**Hand-over after the customer visit: hand-operated butterfly vacuum valve, KF25**

The customer builds small pumping stands and needs a quarter-turn valve to shut off or throttle roughing, vent and exhaust lines. Operators now bump open handles and lose a vacuum. Volume is 1,500 a year.

**Fits into**
- ISO KF25 at both ends: flange 40 mm, recess 26.2 mm by 2.5 mm deep, 15° back. The valve hangs by its flanges.
- Face to face 75 mm at most.
- Clamps need 12 mm behind each flange face, out to 35 mm from the pipe axis. The handle must swing clear of them.
- At most 85 mm above the pipe axis, 45 mm below, and 160 mm of handle reach. Mass up to 1.2 kg.

**Must do**
- Air, nitrogen and argon, down to 0.01 mbar, from -25 to 130 °C.
- Shut tight against 1 bar from either side; total leak under 0.0001 mbar l/s.
- Survive a purge fault of 8 bar (the customer fits outer rings to the clamped joints).
- At least 180 mm² free for gas when open, at room temperature.
- Lock shut, half open and open, each within 3°. A locked handle takes a 100 N shove at its grip.
- One-handed: release up to 50 N, turning up to 30 N at room temperature.
- No threads, welds or blind holes in the gas space.
- Seals renewed on a bench with hand tools.

**Price and maker**
A middle-priced product: buyers compare, but they expect clean stainless work. The maker turns and mills vacuum fittings in batches. The tooling budget covers one modest mould or die, and one fitter assembles the valves.

---

**What the brief comes down to**

I design for 10 bar and -30 to 150 °C, which leaves margin on both. At 10 bar a 24 mm disc carries 452 mm² × 1 MPa = 452 N; at 1 bar it carries 45 N. The 100 N shove on a grip 122 mm from the stem makes 12.2 N m, so everything from knob to body is sized for 13 N m. The hard part is sealing the rim, two stems and the body joint with little tooling.

**Getting the disc into the body**

1. *The body splits across the pipe, in the plane of the stem.* A one-piece body needs a separate stem pushed through the disc and usually screwed to it, which puts threads in the gas. It also blocks the flow. With the same seat opening of about 359 mm², a plain 11 mm stem across 18.4 mm leaves 157 mm², under the 180 required. The split lets disc and stems be one piece.

2. *Both halves are the same part.* Each is 34 mm long, so the valve is 68 mm face to face. The 74 mm plate is 10 mm thick, which leaves 3 mm of metal behind the 14 mm stem channel. Four M6 bolts on a 62 mm circle pass outside the 40 mm flange, so a key reaches them straight. Their 6.1 mm holes also line up the halves.

**One rubber ring for every seal**

3. *A moulded seat does all the sealing.* Separate O-rings would need grooves for the joint and both stems, and a rim ring would be interrupted by the stems. The one mould goes here.
   - Rim: the 24 mm disc enters a 22.4 mm bore, pressing 0.8 mm a side into a 6.8 mm wall, 12%.
   - Joint: a 3 mm lip on each face enters a 2.4 mm groove, squeezed 20% across.
   - Stems: 10.1 mm holes grip 10.92 mm stems.
   - Shoulders: the disc's shoulders press 0.8 mm into flat pads and centre it along the stem. The bore blends into the pads at 3 mm radius, so the rim seals right up to the shoulders.

4. *The seat is silicone, 70 Shore A.* FKM passes less gas, but ordinary grades stiffen near -20 °C. Silicone lets more gas permeate, which a leak test at 0.01 mbar must show to be acceptable.

5. *The rubber has room to move.* Only a 12 mm band of its outside touches the pocket's wall, behind the rim and stem seals. The space beside it takes displaced and heated rubber.

**A disc that leaves the bore open**

6. *The disc is a 4 mm plate with a spherical rim.* Its bosses taper toward the middle. Edge-on it covers about 123 mm² of the opening, leaving 236 mm², or about 220 mm² once the clamped rubber bulges. At 10 bar the mid-section sees about 226 N × 14 mm / 64 mm³ = 49 MPa.

7. *The lower stem is a stub.* It ends 23 mm from the pipe axis so that the seat can be stretched over it. PTFE bushes carry both stems outside the vacuum. The lower one bears 226 N / (10.92 × 6.9 mm) = 3.0 MPa at 10 bar. A PTFE plug under the stub takes thrust. The tapered ends of the channel trap bushes and plug without fasteners.

**A handle that can't be bumped**

8. *A pin locks it, not a ball detent.* At 12.5 mm radius, 13 N m is about 1,040 N. A ball on 45° flanks would need a spring of about that force. A pin in a hole needs only enough spring to stay in.

9. *The handle is the pin.* A 10 mm rod slides across a hub on the stem, and its 6.5 mm tip enters 7 mm holes in a fixed sleeve at 0, 45 and 90°. Pulling the knob 4 mm draws the tip about 0.5 mm inside the sleeve's bore. The spring gives 22 N locked and 39 N pulled. A shoulder in the hub stops the stroke with 7.5 mm of spring length left, against 6 mm solid.

10. *The sleeve also stops the swing.* The ends of its cut-out meet the rod when the tip is in line with an outer hole. Two legs straddle the body and return the torque to it.

11. *Four flats drive the stem.* They are 9.45 mm across. Where they enter the hub, shear is about 13,000 N mm × 16 / (π × 9.45³) = 78 MPa. A cone-point screw enters a dimple on one flat only, so the hub can't be locked a quarter turn out.

12. *The highly loaded parts come from cold-drawn 304.* At 107 N on the knob the rod sees 107 × 110 mm / 97 mm³ = 121 MPa where it leaves the hub. A 200 N heave makes about 227 MPa, which plain annealed bar may not bear.

**Making 1,500 a year**

- Body halves: turned from bar in two chuckings, pocket and bore in one of them, then milled and electropolished. Forged blanks would need a second tool, beyond the budget.
- Disc: stems and ball turned in one chucking, then milled to a plate.
- Seat: compression moulded with two side cores, then post-cured.
- Bushes and plug: turned from PTFE rod.
- Sleeve: turned and bored, slot and cut-out milled, holes drilled in an indexing jig.
- Hub: turned, cross-bored, reamed and tapped, then broached. The pilot bore runs on past the socket for chips.
- Rod: turned, with thread relief. Spring: coiled stainless wire.
- Bought: 32 mm phenolic ball knob with M8 insert, M6 × 30 socket screws, M6 nuts, M5 × 8 cone-point screw.

**Putting it together**

1. Clean the parts; grease stems, lips and rim.
2. Pass the long stem through the seat from inside, pinch the seat oval and stretch it over the stub.
3. Push on both bushes, then the plug.
4. Lay this group in the rear half, add the front half, and tighten the bolts crosswise until metal meets metal.
5. Put spring and rod into the hub; screw on the knob with threadlocker.
6. Pull the rod and fit the sleeve over the hub.
7. Set the handle on the stem at half open and tighten the set screw, with threadlocker, through the sleeve's lower hole.
8. Cycle and leak test.

**Check against the brief**

- KF25 ends: met, flange 40 mm, recess 26.2 × 2.5 mm, 15° back. Face to face: met, 68 of 75 mm.
- Clamp room: met. The nearest part, a bolt end, is 14 mm behind the flange face (12 needed); the knob passes 43 mm above the pipe axis (35 needed).
- Envelope: met, 76 of 85 mm above, 37 of 45 mm below, 142 of 160 mm reach with the knob pulled.
- Mass: met, about 1.0 of 1.2 kg.
- 0.01 mbar, leak rate and 1 bar either way: to be tested. Permeation through silicone is the main doubt: at about 350 barrer the ring passes some 0.00007 mbar l/s of air at 20 °C, and heat may lift that past the 0.0001 allowed. If so, the seat needs low-temperature FKM.
- 8 bar: metal stresses are low (49 MPa in the disc at 10 bar, yield 205). Sealing, in the cold and after compression set, is to be tested.
- Free area: met by calculation, about 220 mm² against 180 at room temperature. Hot rubber closes the bore by about 0.8 mm a side, so flow drops.
- Lock angles: met. Tip play gives ±1.1° and sleeve play ±0.5°, about 2° in all with the smaller plays, of the 3° allowed.
- 100 N shove: met in the direction of turning, with 121 MPa in the rod at 107 N, under the 205. A shove up or down tilts the hub and bends the stem instead, at about 12,200 N mm / 83 mm³ = 147 MPa; to be tested. Only rubber stops an upward one lifting the disc: the lift must be worked out, and a stop added if the rim leaks. A pull along the rod above about 39 N releases the lock, as intended.
- Release: 39 N from the spring at full pull, which leaves 11 N for friction; to be tested.
- Turning: an estimated 2.1 to 2.8 N m, at most 23 N at the knob; to be tested. At 150 °C it may reach 6 N m, or 49 N.
- -25 to 130 °C: materials suit; sealing to be tested.
- Gases: met for those listed, which attack neither 304 nor silicone. Corrosive gas would need another seat.
- Clean gas space: met, all threads are outside the seat's lips, with no welds or blind holes inside. Bench service: keys and a spanner open the valve; stretching a new seat over the stub by hand is to be tested.
- Tooling: one mould, as allowed, still to be quoted.
- Price: not costed; it needs quotes and a timed assembly, with one fitter building about 7 a day. Bar-turned halves waste metal, which I accept to avoid forging tools.

design.py (build123d, millimetres) builds the pieces and their assembly, and ends with product, the parts list, where each made piece names the folder of its shop programs. Its other words: bodies: what moves as one, the first standing still; joins: how the copies of a body hold; joints: a tree, each at 0 in the pose drawn; after: joints that move first; holds_by: the pair that keeps a setting, or hand, or load; stops: copies that meet at the end of a range; springs: their two ends; order: each copy with the way it comes from, and how far; show: about six seconds of the product at work; stands: false if it is held, hung or bolted down; mounted: what a wall, door or bench holds; yearly: how many are made in a year; spec: the ratings, loads, sizes and flows of such a product; turn: leaves its place by turning; aside: pushed off its place meanwhile.

FILE: design.py
from math import cos, radians, sin, sqrt, tan

from build123d import *


EDGE, FINE_EDGE = 0.5, 0.3  # chamfers

# Ends: ISO 2861 KF25
KF_D, KF_RIM, KF_TAPER, KF_RECESS_D, KF_RECESS = 40, 3, 15, 26.2, 2.5
NECK_D, BORE = 28, 24

# Body half; lengths from the joint face
BODY_D, PLATE, BOSS_D, BOSS_TOP, HALF_LENGTH = 74, 10, 45, 14, 34
NECK_TOP = HALF_LENGTH - KF_RIM - (KF_D - NECK_D) / 2 * tan(radians(KF_TAPER))
NECK_FILLET = 2
BOLTS, BOLT_CIRCLE, BOLT_START, BOLT_HOLE = 4, 62, 45, 6.1  # close holes: the bolts line up the halves within the bushes' play
SEATING = 34.5  # from the bore's axis to the flat under the sleeve
POCKET_D, POCKET, LAND_ROUND = 36, 9, 0.5  # seat pocket, rounded into the bore
KEY_R, KEY_W, KEY_DEPTH, KEY_LEAD = 15.4, 2.4, 2.8, 0.4  # groove for the seat's lip, which fills 81% of it
CHANNEL_D, TAPER_Z, TAPER = 14, 31, 1 / 3  # the stem channel narrows at both ends and traps bushes and plug

# Seat, drawn as moulded, so that it overlaps what squeezes it
SEAT_BORE = 22.4  # the shut disc squeezes the wall by 12%
SEAT_SQUEEZE = 0.6  # on each side face, to close the crevice at the bore
SEAT_SIDE = POCKET + SEAT_SQUEEZE
LIP_W, LIP_TOP, LIP_ROUND = 3, POCKET + 2, 1  # the seal to air: its groove squeezes the lip by 20% across
BAND_W = 12  # backs the disc's rim and the stem seals under pressure; beside it the pocket has room for squeezed rubber
SEAT_HOLE, SEAT_PAD = 10.1, 9.2  # stem seals, squeezed 22% at most, and the pads under the disc's shoulders
PAD_BLEND = 3  # from the pads into the bore, so that the disc's rim seals right up to its shoulders

# Disc; heights from the bore's axis
DISC_D, DISC_T, RIM_ROUND, SHOULDER = 24, 4, 1, 10
CONE_BASE, CONE_TIP = 9, 2  # the stem bosses taper toward the middle
SHOULDER_R = sqrt((DISC_D / 2) ** 2 - SHOULDER**2)
STEM_D, STEM_PLAY, STEM_TOP, STEM_BOTTOM = 11, 0.08, 49.5, 23  # the lower stem is a stub that the seat is stretched over
SQUARE, SQUARE_PLAY, SQUARE_L = 9.5, 0.05, 13
FLAT = (SQUARE - SQUARE_PLAY) / 2
STEM_LEAD, RUN_OUT = 0.8, 4  # chamfer, and radius at the foot of the flats: they lead the stems through the seat
DIMPLE_D, DIMPLE_PILOT, DIMPLE = 3.5, 2, 1.5  # for the set screw's point, which holds the hub at its height
BUSH_D, BUSH_BORE, BUSH_SOCKET = CHANNEL_D - 0.1, STEM_D + 0.1, CHANNEL_D - 0.4  # the bore shrinks 0.07 at -30 C
BUSH_Z, BUSH_NOSE, PLUG_L, PLUG_GAP = 15, 2.5, 3, 0.1
PLUG_Z, PLUG_D = TAPER_Z + BUSH_NOSE, BUSH_D - 2 * BUSH_NOSE * TAPER
BUSH_L, PLUG_SHANK = PLUG_Z - BUSH_Z, PLUG_Z - STEM_BOTTOM - PLUG_GAP

# Sleeve; heights from its seating
SLEEVE_D, SLEEVE_H, LEG, SLOT_W = 31, 34.5, 5, 2 * PLATE + 0.2
SLEEVE_BORE, FLOOR, FLOOR_HOLE = 25, 2.5, 12
LEG_ROUND = 1
ROD_Z, SCREW_Z, DETENT_D, CUTOUT_Z = 25, 9, 7, 19.7
CUTOUT_ROUND = 5  # at the roots of the stops
SHUT, HALF_OPEN, OPEN = DETENTS = 0, 45, 90  # the rod's angle from across the line
SLEEVE_HOLES = [(angle, ROD_Z) for angle in DETENTS] + [(HALF_OPEN, SCREW_Z)]  # the lower one reaches the set screw

# Hub; x from its axis toward the knob
HUB_D, HUB_Z = SLEEVE_BORE - 0.1, FLOOR + 0.3
HUB_H = SLEEVE_H - HUB_Z
SOCKET_L, SOCKET_PILOT, SOCKET_MOUTH = 13, 9.7, 13.6
COLLAR_BORE, SPRING_BORE, SPRING_FLOOR = 15, 13, 4.5  # 7 mm of reamed guide lie beyond the spring

# Pull rod
ROD_D, ROD_PLAY, TIP_D, TIP_L, TIP_ROUND = 10, 0.05, DETENT_D - 0.5, 4.4, 1.5
CUTOUT_END = ROD_D / 2  # at either stop the tip is in line with its hole
COLLAR_D, COLLAR_L, STROKE = COLLAR_BORE - ROD_PLAY, 4.5, 4  # the collar is the rod's second guide
COLLAR_FACE, COLLAR_CONE = 10, 1.6
COLLAR_X = -sqrt(SLEEVE_BORE**2 - COLLAR_FACE**2) / 2  # the collar's face rests on the sleeve's wall, between the holes
STOP_X = COLLAR_X + COLLAR_L + STROKE
STUD_D, STUD_PITCH, STUD_L, RELIEF_D, RELIEF_W, STUD_LEAD = 8, 1.25, 13, 6.4, 2.5, 1  # M8
SPRING_D, SPRING_WIRE, SPRING_COILS, SPRING_FREE = 12.6, 1.2, 3, 17  # 22 N locked, 39 N pulled
SPRING_L = SPRING_FLOOR - COLLAR_X - COLLAR_L

# Knob; depths from its centre
KNOB_X, KNOB_D, KNOB_FLAT = 122, 32, 15
RIBS, RIB_L, RIB_D, RIB_END_D, RIB_PROUD = 64, 4, 1.2, 1, 0.3
KNOB_MOUTH, KNOB_SEAT, KNOB_THREAD = 10.2, 13, 14.5
ROD_L = KNOB_X - KNOB_SEAT - COLLAR_X  # from the collar's face to the shoulder

# Fasteners
M6, NUT_AF, NUT_H, NUT_BEVEL, NUT_BEVEL_H = 6, 10, 5.2, 1.1, 0.6
BOLT_L, HEAD_D, HEAD_H, BOLT_KEY = 30, 10, 6, 5  # socket heads at the back
SET_D, SET_PITCH, SET_L, SET_KEY, SET_TIP = 5, 0.8, 8, 2.5, 1.25  # ISO 4027 M5, cone point
SET_CONE = (SET_D - SET_TIP) / 2
SET_X = -FLAT + (DIMPLE_D - SET_TIP) / 2 - SET_L

UP = (Align.CENTER, Align.CENTER, Align.MIN)
DOWN = (Align.CENTER, Align.CENTER, Align.MAX)


def corners(sketch, *points):
    """The sketch's vertices at these points."""
    return [sketch.vertices().sort_by_distance((*point, 0))[0] for point in points]


def make_body_half():
    """Bore along z from the joint face, stem along y."""
    rim, boss, neck, flange, recess, pocket = (d / 2 for d in (BODY_D, BOSS_D, NECK_D, KF_D, KF_RECESS_D, POCKET_D))
    key_in, key_out = KEY_R - KEY_W / 2, KEY_R + KEY_W / 2
    with BuildPart() as body:
        with BuildSketch(Plane.XZ) as section:
            Polygon((pocket, 0), (rim, 0), (rim, PLATE), (boss, PLATE), (boss, BOSS_TOP), (neck, BOSS_TOP),
                    (neck, NECK_TOP), (flange, HALF_LENGTH - KF_RIM), (flange, HALF_LENGTH), (recess, HALF_LENGTH),
                    (recess, HALF_LENGTH - KF_RECESS), (BORE / 2, HALF_LENGTH - KF_RECESS), (BORE / 2, POCKET),
                    (key_in, POCKET), (key_in, POCKET + KEY_DEPTH), (key_out, POCKET + KEY_DEPTH), (key_out, POCKET),
                    (pocket, POCKET), align=None)
            fillet(corners(section, (BORE / 2, POCKET)), LAND_ROUND)
            chamfer(corners(section, (key_in, POCKET), (key_out, POCKET)), KEY_LEAD)
            fillet(corners(section, (neck, BOSS_TOP)), NECK_FILLET)
            chamfer(corners(section, (pocket, 0), (rim, PLATE), (boss, BOSS_TOP)), EDGE)
            chamfer(corners(section, (rim, 0), (flange, HALF_LENGTH), (recess, HALF_LENGTH)), FINE_EDGE)
        revolve(axis=Axis.Z)
        with BuildSketch():
            mouth = CHANNEL_D / 2 - (rim - TAPER_Z) * TAPER
            Polygon((0, -rim), (mouth, -rim), (CHANNEL_D / 2, -TAPER_Z), (CHANNEL_D / 2, TAPER_Z), (mouth, rim), (0, rim), align=None)
        revolve(axis=Axis.Y, mode=Mode.SUBTRACT)
        with PolarLocations(BOLT_CIRCLE / 2, BOLTS, BOLT_START):
            Hole(BOLT_HOLE / 2)
        split(bisect_by=Plane.XZ.offset(-SEATING))
    return body.part


def make_seat():
    """Bore along z, stem holes along y."""
    band, outer, lip = POCKET_D / 2, KEY_R + LIP_W / 2, KEY_R - LIP_W / 2
    with BuildPart() as seat:
        with BuildSketch(Plane.XZ) as section:
            Polygon((0, 0), (band, 0), (band, BAND_W / 2), (outer, BAND_W / 2 + band - outer), (outer, LIP_TOP),
                    (lip, LIP_TOP), (lip, SEAT_SIDE), (0, SEAT_SIDE), align=None)
            fillet(corners(section, (outer, LIP_TOP), (lip, LIP_TOP)), LIP_ROUND)
            mirror(about=Plane.XZ)
        revolve(axis=Axis.Z)
        with BuildSketch() as bore:
            Circle(SEAT_BORE / 2)
            Rectangle(POCKET_D, 2 * SEAT_PAD, mode=Mode.INTERSECT)
            fillet(bore.edges().filter_by(GeomType.LINE).vertices(), PAD_BLEND)
        extrude(amount=SEAT_SIDE, both=True, mode=Mode.SUBTRACT)
        Cylinder(SEAT_HOLE / 2, 2 * POCKET_D, rotation=(90, 0, 0), mode=Mode.SUBTRACT)
        with PolarLocations(BUSH_Z, 2, 90):  # the bushes are pushed in tight and back the stem seals
            Cylinder(BUSH_SOCKET / 2, BUSH_L, rotation=(0, 90, 0), align=UP, mode=Mode.SUBTRACT)
    return seat.part


def make_disc():
    """Stems along z, faces toward y; the rim is a band of a sphere."""
    stem = (STEM_D - STEM_PLAY) / 2
    with BuildPart() as disc:
        with BuildSketch() as section:
            Circle(DISC_D / 2)
            Rectangle(DISC_D, DISC_T, align=(Align.MAX, Align.CENTER), mode=Mode.INTERSECT)
            fillet(section.vertices().group_by(Axis.X)[0], RIM_ROUND)
        revolve(axis=Axis.Y)
        Box(2 * DISC_D, 2 * DISC_D, 2 * SHOULDER, mode=Mode.INTERSECT)
        for way, end in ((1, STEM_TOP), (-1, STEM_BOTTOM)):
            with BuildSketch(Plane((0, 0, 0), (1, 0, 0), (0, -way, 0))) as section:
                Polygon((0, CONE_TIP), (SHOULDER_R, CONE_BASE), (SHOULDER_R, SHOULDER), (stem, SHOULDER),
                        (stem, end), (0, end), align=None)
                chamfer(corners(section, (stem, end)), STEM_LEAD)
            revolve(axis=Axis.Z)
        for plane in (Plane.XZ, Plane.YZ):
            with BuildSketch(plane), Locations((0, STEM_TOP)), GridLocations(2 * FLAT + STEM_D, 0, 2, 1):
                RectangleRounded(STEM_D, 2 * (SQUARE_L + RUN_OUT), RUN_OUT)
            extrude(amount=STEM_D, both=True, mode=Mode.SUBTRACT)
        with Locations(Pos(-FLAT, 0, SEATING + SCREW_Z) * Rot(Y=-90)):
            CounterSinkHole(DIMPLE_PILOT / 2, DIMPLE_D / 2, DIMPLE, 90)
    return disc.part


def make_bush():
    with BuildPart() as bush:
        Cylinder(BUSH_D / 2, BUSH_L - BUSH_NOSE, align=UP)
        chamfer(bush.edges().sort_by(Axis.Z)[0], FINE_EDGE)
        with Locations((0, 0, BUSH_L)):
            Cone(BUSH_D / 2, PLUG_D / 2, BUSH_NOSE, align=DOWN)
        with Locations(Rot(X=180)):
            CounterSinkHole(BUSH_BORE / 2, BUSH_BORE / 2 + FINE_EDGE, counter_sink_angle=90)
    return bush.part


def make_plug():
    """Its shank stands in the lower bush, as a thrust pad under the stem."""
    with BuildPart() as plug:
        Cone(PLUG_D / 2, PLUG_D / 2 - PLUG_L * TAPER, PLUG_L, align=UP)
        Cylinder(STEM_D / 2, PLUG_SHANK, align=DOWN)
        chamfer(plug.edges().sort_by(Axis.Z)[0], EDGE)
    return plug.part


def make_sleeve():
    """Stands on its seating at z = 0, with a leg down each side of the body."""
    with BuildPart() as cut_out:
        Box(SLEEVE_D, SLEEVE_D, SLEEVE_H, align=Align.MIN)
        fillet(cut_out.edges().group_by(Axis.Z)[0], CUTOUT_ROUND)
    with BuildPart() as sleeve:
        with Locations((0, 0, -LEG)):
            Cylinder(SLEEVE_D / 2, LEG + SLEEVE_H, align=UP)
        chamfer(sleeve.edges().filter_by(GeomType.CIRCLE), EDGE)
        with Locations((0, 0, SLEEVE_H)):
            CounterSinkHole(SLEEVE_BORE / 2, SLEEVE_BORE / 2 + FINE_EDGE, SLEEVE_H - FLOOR, 90)
        Hole(FLOOR_HOLE / 2)
        with BuildSketch(Plane.YZ) as slot, Locations((0, -LEG)):
            Rectangle(SLOT_W, 2 * LEG)
            Rectangle(2 * SLEEVE_D, LEG, align=(Align.CENTER, Align.MAX))
            fillet(corners(slot, (-SLOT_W / 2, -LEG), (SLOT_W / 2, -LEG)), LEG_ROUND)
        extrude(amount=SLEEVE_D, both=True, mode=Mode.SUBTRACT)
        with Locations((-CUTOUT_END, -CUTOUT_END, CUTOUT_Z)):  # the cut-out's ends stop the rod at shut and open
            add(cut_out.part, mode=Mode.SUBTRACT)
        for angle, z in SLEEVE_HOLES:
            with Locations(Location((0, 0, z), angle)):
                Cylinder(DETENT_D / 2, SLEEVE_D, rotation=(0, -90, 0), align=UP, mode=Mode.SUBTRACT)
    return sleeve.part


def make_hub():
    """Stands on z = 0; the rod leaves toward +x."""
    with BuildPart() as hub:
        Cylinder(HUB_D / 2, HUB_H, rotation=(0, 0, 90), align=UP)
        chamfer(hub.edges().filter_by(GeomType.CIRCLE), EDGE)
        with Locations(Rot(X=180)):
            CounterSinkHole(SOCKET_PILOT / 2, SOCKET_MOUTH / 2, ROD_Z - HUB_Z, 90)
        Box(SQUARE, SQUARE, SOCKET_L, align=UP, mode=Mode.SUBTRACT)
        for d, floor, z in ((ROD_D, HUB_D, ROD_Z), (SPRING_BORE, SPRING_FLOOR, ROD_Z), (COLLAR_BORE, STOP_X, ROD_Z), (SET_D, 0, SCREW_Z)):
            with Locations((floor, 0, z - HUB_Z)):
                Cylinder(d / 2, 2 * HUB_D, rotation=(0, -90, 0), align=UP, mode=Mode.SUBTRACT)
    return hub.part


def make_rod():
    """Along z from the collar's face, with the tip below it."""
    tip, collar, rod, relief, stud = (d / 2 for d in (TIP_D, COLLAR_D, ROD_D - ROD_PLAY, RELIEF_D, STUD_D))
    with BuildPart() as pull_rod:
        with BuildSketch(Plane.XZ) as section:
            Polygon((0, -TIP_L), (tip, -TIP_L), (tip, 0), (COLLAR_FACE / 2, 0), (collar, COLLAR_CONE), (collar, COLLAR_L),
                    (rod, COLLAR_L), (rod, ROD_L), (relief, ROD_L), (relief, ROD_L + RELIEF_W), (stud, ROD_L + RELIEF_W),
                    (stud, ROD_L + STUD_L), (0, ROD_L + STUD_L), align=None)
            fillet(corners(section, (tip, -TIP_L)), TIP_ROUND)
            chamfer(corners(section, (collar, COLLAR_L)), FINE_EDGE)
            chamfer(corners(section, (stud, ROD_L + STUD_L)), STUD_LEAD)
        revolve(axis=Axis.Z)
    return pull_rod.part


def make_spring():
    with BuildPart() as spring:
        Cylinder(SPRING_D / 2, SPRING_L, align=UP)
        Hole(SPRING_D / 2 - SPRING_WIRE)
    return spring.part


def make_knob():
    """Centred on the origin, its mouth toward -z; ball and threaded insert are drawn as one"""
    with BuildPart() as rib:
        Cone(RIB_D / 2, RIB_END_D / 2, RIB_L / 2, rotation=(0, 0, 180), align=UP)
        mirror(about=Plane.XY)
    with BuildPart() as knob:
        Sphere(KNOB_D / 2)
        split(bisect_by=Plane.XY.offset(-KNOB_FLAT))
        with PolarLocations((KNOB_D - RIB_D) / 2 + RIB_PROUD, RIBS, 180 / RIBS):
            add(rib.part)
        with Locations((0, 0, -KNOB_SEAT)):
            Cylinder(KNOB_MOUTH / 2, KNOB_D, align=DOWN, mode=Mode.SUBTRACT)
            Cylinder(STUD_D / 2, KNOB_THREAD, align=UP, mode=Mode.SUBTRACT)
    return knob.part


def make_bolt():
    with BuildPart() as bolt:
        Cylinder(HEAD_D / 2, HEAD_H, align=UP)
        Cylinder(M6 / 2, BOLT_L, align=DOWN)
        rings = bolt.edges().filter_by(GeomType.CIRCLE).sort_by(Axis.Z)
        chamfer([rings[0], rings[-1]], EDGE)
        with BuildSketch(Plane.XY.offset(HEAD_H)):
            RegularPolygon(BOLT_KEY / 2, 6, major_radius=False)
        extrude(amount=-HEAD_H / 2, mode=Mode.SUBTRACT)
    return bolt.part


def make_nut():
    with BuildPart() as nut:
        Cylinder(NUT_AF / 2 + 1, NUT_H, align=UP)
        for end in (0, -1):
            face = nut.faces().sort_by(Axis.Z)[end]
            chamfer(face.edges(), NUT_BEVEL, NUT_BEVEL_H, reference=face)
        with BuildSketch():
            RegularPolygon(NUT_AF / 2, 6, major_radius=False)
        extrude(amount=NUT_H, mode=Mode.INTERSECT)
        Hole(M6 / 2)
    return nut.part


def make_set_screw():
    with BuildPart() as screw:
        Cylinder(SET_D / 2, SET_L, align=DOWN)
        chamfer(screw.edges().sort_by(Axis.Z)[0], SET_CONE)
        with BuildSketch():
            RegularPolygon(SET_KEY / 2, 6, major_radius=False)
        extrude(amount=-SET_KEY, mode=Mode.SUBTRACT)
    return screw.part


# Upright, as it is fitted: the line runs along y, the stem along z
AXIS_Z = BODY_D / 2
SLEEVE_Z = AXIS_Z + SEATING
CENTRE = Pos(Z=AXIS_Z)
FRONT, REAR, BELOW = CENTRE * Rot(90, 0, 0), CENTRE * Rot(90, 180, 0), CENTRE * Rot(180, 0, 0)
HANDLE = Pos(Z=SLEEVE_Z) * Rot(Z=HALF_OPEN)
PULL = [cos(radians(HALF_OPEN)), sin(radians(HALF_OPEN)), 0]
PUSH = [-v for v in PULL]
SWING = [SHUT - HALF_OPEN, OPEN - HALF_OPEN]


def on_rod(x):
    """The place on the rod's axis at x from the stem, with z toward the knob."""
    return HANDLE * Pos(x, 0, ROD_Z) * Rot(Y=90)


if __name__ == "__main__":
    body_half, bush, bolt, nut = make_body_half(), make_bush(), make_bolt(), make_nut()
    bolt_places = [FRONT * place for place in PolarLocations(BOLT_CIRCLE / 2, BOLTS, BOLT_START)]
    assembly = Compound(children=[
        FRONT * body_half,  # Body half-1
        REAR * body_half,  # Body half-2
        FRONT * make_seat(),  # Seat-1
        CENTRE * Rot(Z=HALF_OPEN) * make_disc(),  # Disc-1
        *[side * Pos(Z=BUSH_Z) * bush for side in (CENTRE, BELOW)],  # Stem bush
        BELOW * Pos(Z=PLUG_Z) * make_plug(),  # Bottom plug-1
        *[place * Pos(Z=-PLATE) * Rot(X=180) * bolt for place in bolt_places],  # Body bolt
        *[place * Pos(Z=PLATE) * nut for place in bolt_places],  # Nut
        Pos(Z=SLEEVE_Z) * make_sleeve(),  # Detent sleeve-1
        HANDLE * Pos(Z=HUB_Z) * make_hub(),  # Hub-1
        HANDLE * Pos(SET_X, 0, SCREW_Z) * Rot(Y=-90) * make_set_screw(),  # Set screw-1
        on_rod(COLLAR_X) * make_rod(),  # Pull rod-1
        on_rod(COLLAR_X + COLLAR_L) * make_spring(),  # Spring-1
        on_rod(KNOB_X) * make_knob(),  # Ball knob-1
    ])

STAINLESS = "stainless steel 304"
product = {
    "name": "Manual butterfly vacuum valve, KF25, with pull handle",
    "yearly": 1500,
    "pieces": {
        "Body half": {"folder": "body_half", "material": STAINLESS, "finish": "polished stainless steel"},
        "Seat": {"folder": "seat", "material": "silicone", "finish": "#8e1f2b rubber"},
        # Disc, sleeve, hub and rod bear the rated torque as plain 304; cold-drawn bar adds a margin for a forced handle
        "Disc": {"folder": "disc", "material": STAINLESS, "finish": "polished stainless steel"},
        "Stem bush": {"folder": "stem_bush", "material": "PTFE", "finish": "white plastic"},
        "Bottom plug": {"folder": "bottom_plug", "material": "PTFE", "finish": "white plastic"},
        "Detent sleeve": {"folder": "detent_sleeve", "material": STAINLESS, "finish": "stainless steel"},
        "Hub": {"folder": "hub", "material": STAINLESS, "finish": "stainless steel"},
        "Pull rod": {"folder": "pull_rod", "material": STAINLESS, "finish": "stainless steel"},
        "Spring": {"folder": "spring", "material": STAINLESS, "finish": "stainless steel"},
        "Ball knob": {"bought": "ball knob 32 x M8, phenolic, ribbed band, brass insert", "material": "bakelite", "finish": "black plastic", "grams": 30,
                      "threads": [{"male": False, "d": STUD_D, "pitch": STUD_PITCH, "from": [0, 0, -KNOB_SEAT], "to": [0, 0, KNOB_THREAD - KNOB_SEAT]}]},
        "Body bolt": {"bought": "ISO4762 M6x30", "material": STAINLESS, "finish": "stainless steel"},
        "Nut": {"bought": "ISO4032 M6", "material": STAINLESS, "finish": "stainless steel"},
        "Set screw": {"bought": "ISO4027 M5x8", "material": STAINLESS, "finish": "stainless steel", "grams": 1,
                      "threads": [{"male": True, "d": SET_D, "pitch": SET_PITCH, "from": [0, 0, 0], "to": [0, 0, SET_CONE - SET_L]}]},
    },
    "bodies": {"body": [], "stem": ["Disc-1", "Hub-1", "Set screw-1", "Spring-1"], "handle": ["Pull rod-1", "Ball knob-1"]},
    # Set screw and knob stud also take threadlocker, and the halves clamp the seat between them
    "joins": [["Stem bush-1", "Seat-1", "press"], ["Stem bush-2", "Seat-1", "press"]],
    "joints": [
        {"name": "turn", "type": "hinge", "on": "body", "moves": "stem", "at": [0, 0, AXIS_Z], "axis": [0, 0, 1],
         "range": SWING, "after": {"pull": STROKE}, "holds_by": ["Pull rod-1", "Detent sleeve-1"]},
        # The greased rod can also spin about its own axis, which does nothing
        {"name": "pull", "type": "slide", "on": "stem", "moves": "handle", "at": on_rod(0).position, "axis": PULL, "range": [0, STROKE]},
    ],
    "stops": [
        {"joint": "turn", "at": SWING[0], "between": ["Pull rod-1", "Detent sleeve-1"]},
        {"joint": "turn", "at": SWING[1], "between": ["Pull rod-1", "Detent sleeve-1"]},
        {"joint": "pull", "at": 0, "between": ["Pull rod-1", "Detent sleeve-1"]},
        {"joint": "pull", "at": STROKE, "between": ["Pull rod-1", "Hub-1"]},
    ],
    "springs": [{"copy": "Spring-1", "from": ["handle", on_rod(COLLAR_X + COLLAR_L).position], "to": ["stem", on_rod(SPRING_FLOOR).position]}],
    "order": [
        {"put": ["Body half-2"]},
        {"group": "trim", "steps": [
            {"put": ["Disc-1"]},
            # The long stem goes through one hole from inside, and the greased seat is pinched oval and stretched over the stub
            {"put": ["Seat-1"], "from": [0, 0, 1], "travel": 70},
            {"put": ["Stem bush-1"], "from": [0, 0, 1], "travel": 35},
            {"put": ["Stem bush-2"], "from": [0, 0, -1], "travel": 20},
            {"put": ["Bottom plug-1"], "from": [0, 0, -1], "travel": 15}]},
        {"put": ["@trim"], "from": [0, -1, 0], "travel": 25},
        {"put": ["Body half-1"], "from": [0, -1, 0], "travel": 25},
        {"put": [f"Body bolt-{n + 1}" for n in range(BOLTS)], "from": [0, 1, 0], "travel": 35},
        {"put": [f"Nut-{n + 1}" for n in range(BOLTS)], "from": [0, -1, 0], "travel": 15},
        {"group": "lever", "steps": [
            {"put": ["Hub-1"]},
            {"put": ["Spring-1"], "from": PUSH, "travel": 25},
            {"put": ["Pull rod-1"], "from": PUSH, "travel": 140},
            {"put": ["Ball knob-1"], "from": PULL, "travel": 20},  # with the rod held in soft jaws
            {"put": ["Detent sleeve-1"], "from": [0, 0, -1], "travel": 40,  # with the rod pulled
             "aside": {copy: [STROKE * v for v in PULL] for copy in ("Pull rod-1", "Ball knob-1")}}]},
        {"put": ["@lever"], "from": [0, 0, 1], "travel": 25},
        {"put": ["Set screw-1"], "from": PUSH, "travel": 15},
    ],
    "show": [
        {"move": {"pull": STROKE}, "seconds": 0.4}, {"move": {"turn": SHUT - HALF_OPEN}, "seconds": 0.9}, {"move": {"pull": 0}, "seconds": 0.4},
        {"move": {"pull": STROKE}, "seconds": 0.4}, {"move": {"turn": OPEN - HALF_OPEN}, "seconds": 1.6}, {"move": {"pull": 0}, "seconds": 0.4},
        {"move": {"pull": STROKE}, "seconds": 0.4}, {"move": {"turn": 0}, "seconds": 0.9}, {"move": {"pull": 0}, "seconds": 0.4},
    ],
    "stands": False,
    "mounted": ["Body half-1", "Body half-2"],  # clamped into the line by both flanges
    "spec": {
        "mates": [["Body half-1", "KF25 flange", [0, -HALF_LENGTH, AXIS_Z], [0, -1, 0]],
                  ["Body half-2", "KF25 flange", [0, HALF_LENGTH, AXIS_Z], [0, 1, 0]]],
        "vacuum": ["Body half-1", "Body half-2", "Seat-1", "Disc-1"],
        "wetted": ["Body half-1", "Body half-2", "Seat-1", "Disc-1"],
        # 10 bar is the rating of body and seat; above 1.5 bar the KF joints need outer rings
        "meets": ["air", "N2", "Ar"], "mbar": 0.001, "bar": 10, "bake_c": 120, "range_c": [-30, 150], "grams": 1000,
        "flows": [{"of": "air", "bar": 10, "in": [0, 4 - HALF_LENGTH, AXIS_Z], "out": [0, HALF_LENGTH - 4, AXIS_Z],
                   "open": {"turn": OPEN - HALF_OPEN}, "shut": {"turn": SHUT - HALF_OPEN}, "bore": 17}],
        "loads": [{"joint": "turn", "newton_metres": 13}, {"in": "Body half-1", "bar": 10}],  # highest torque; about 2.3 N m works it
    },
}
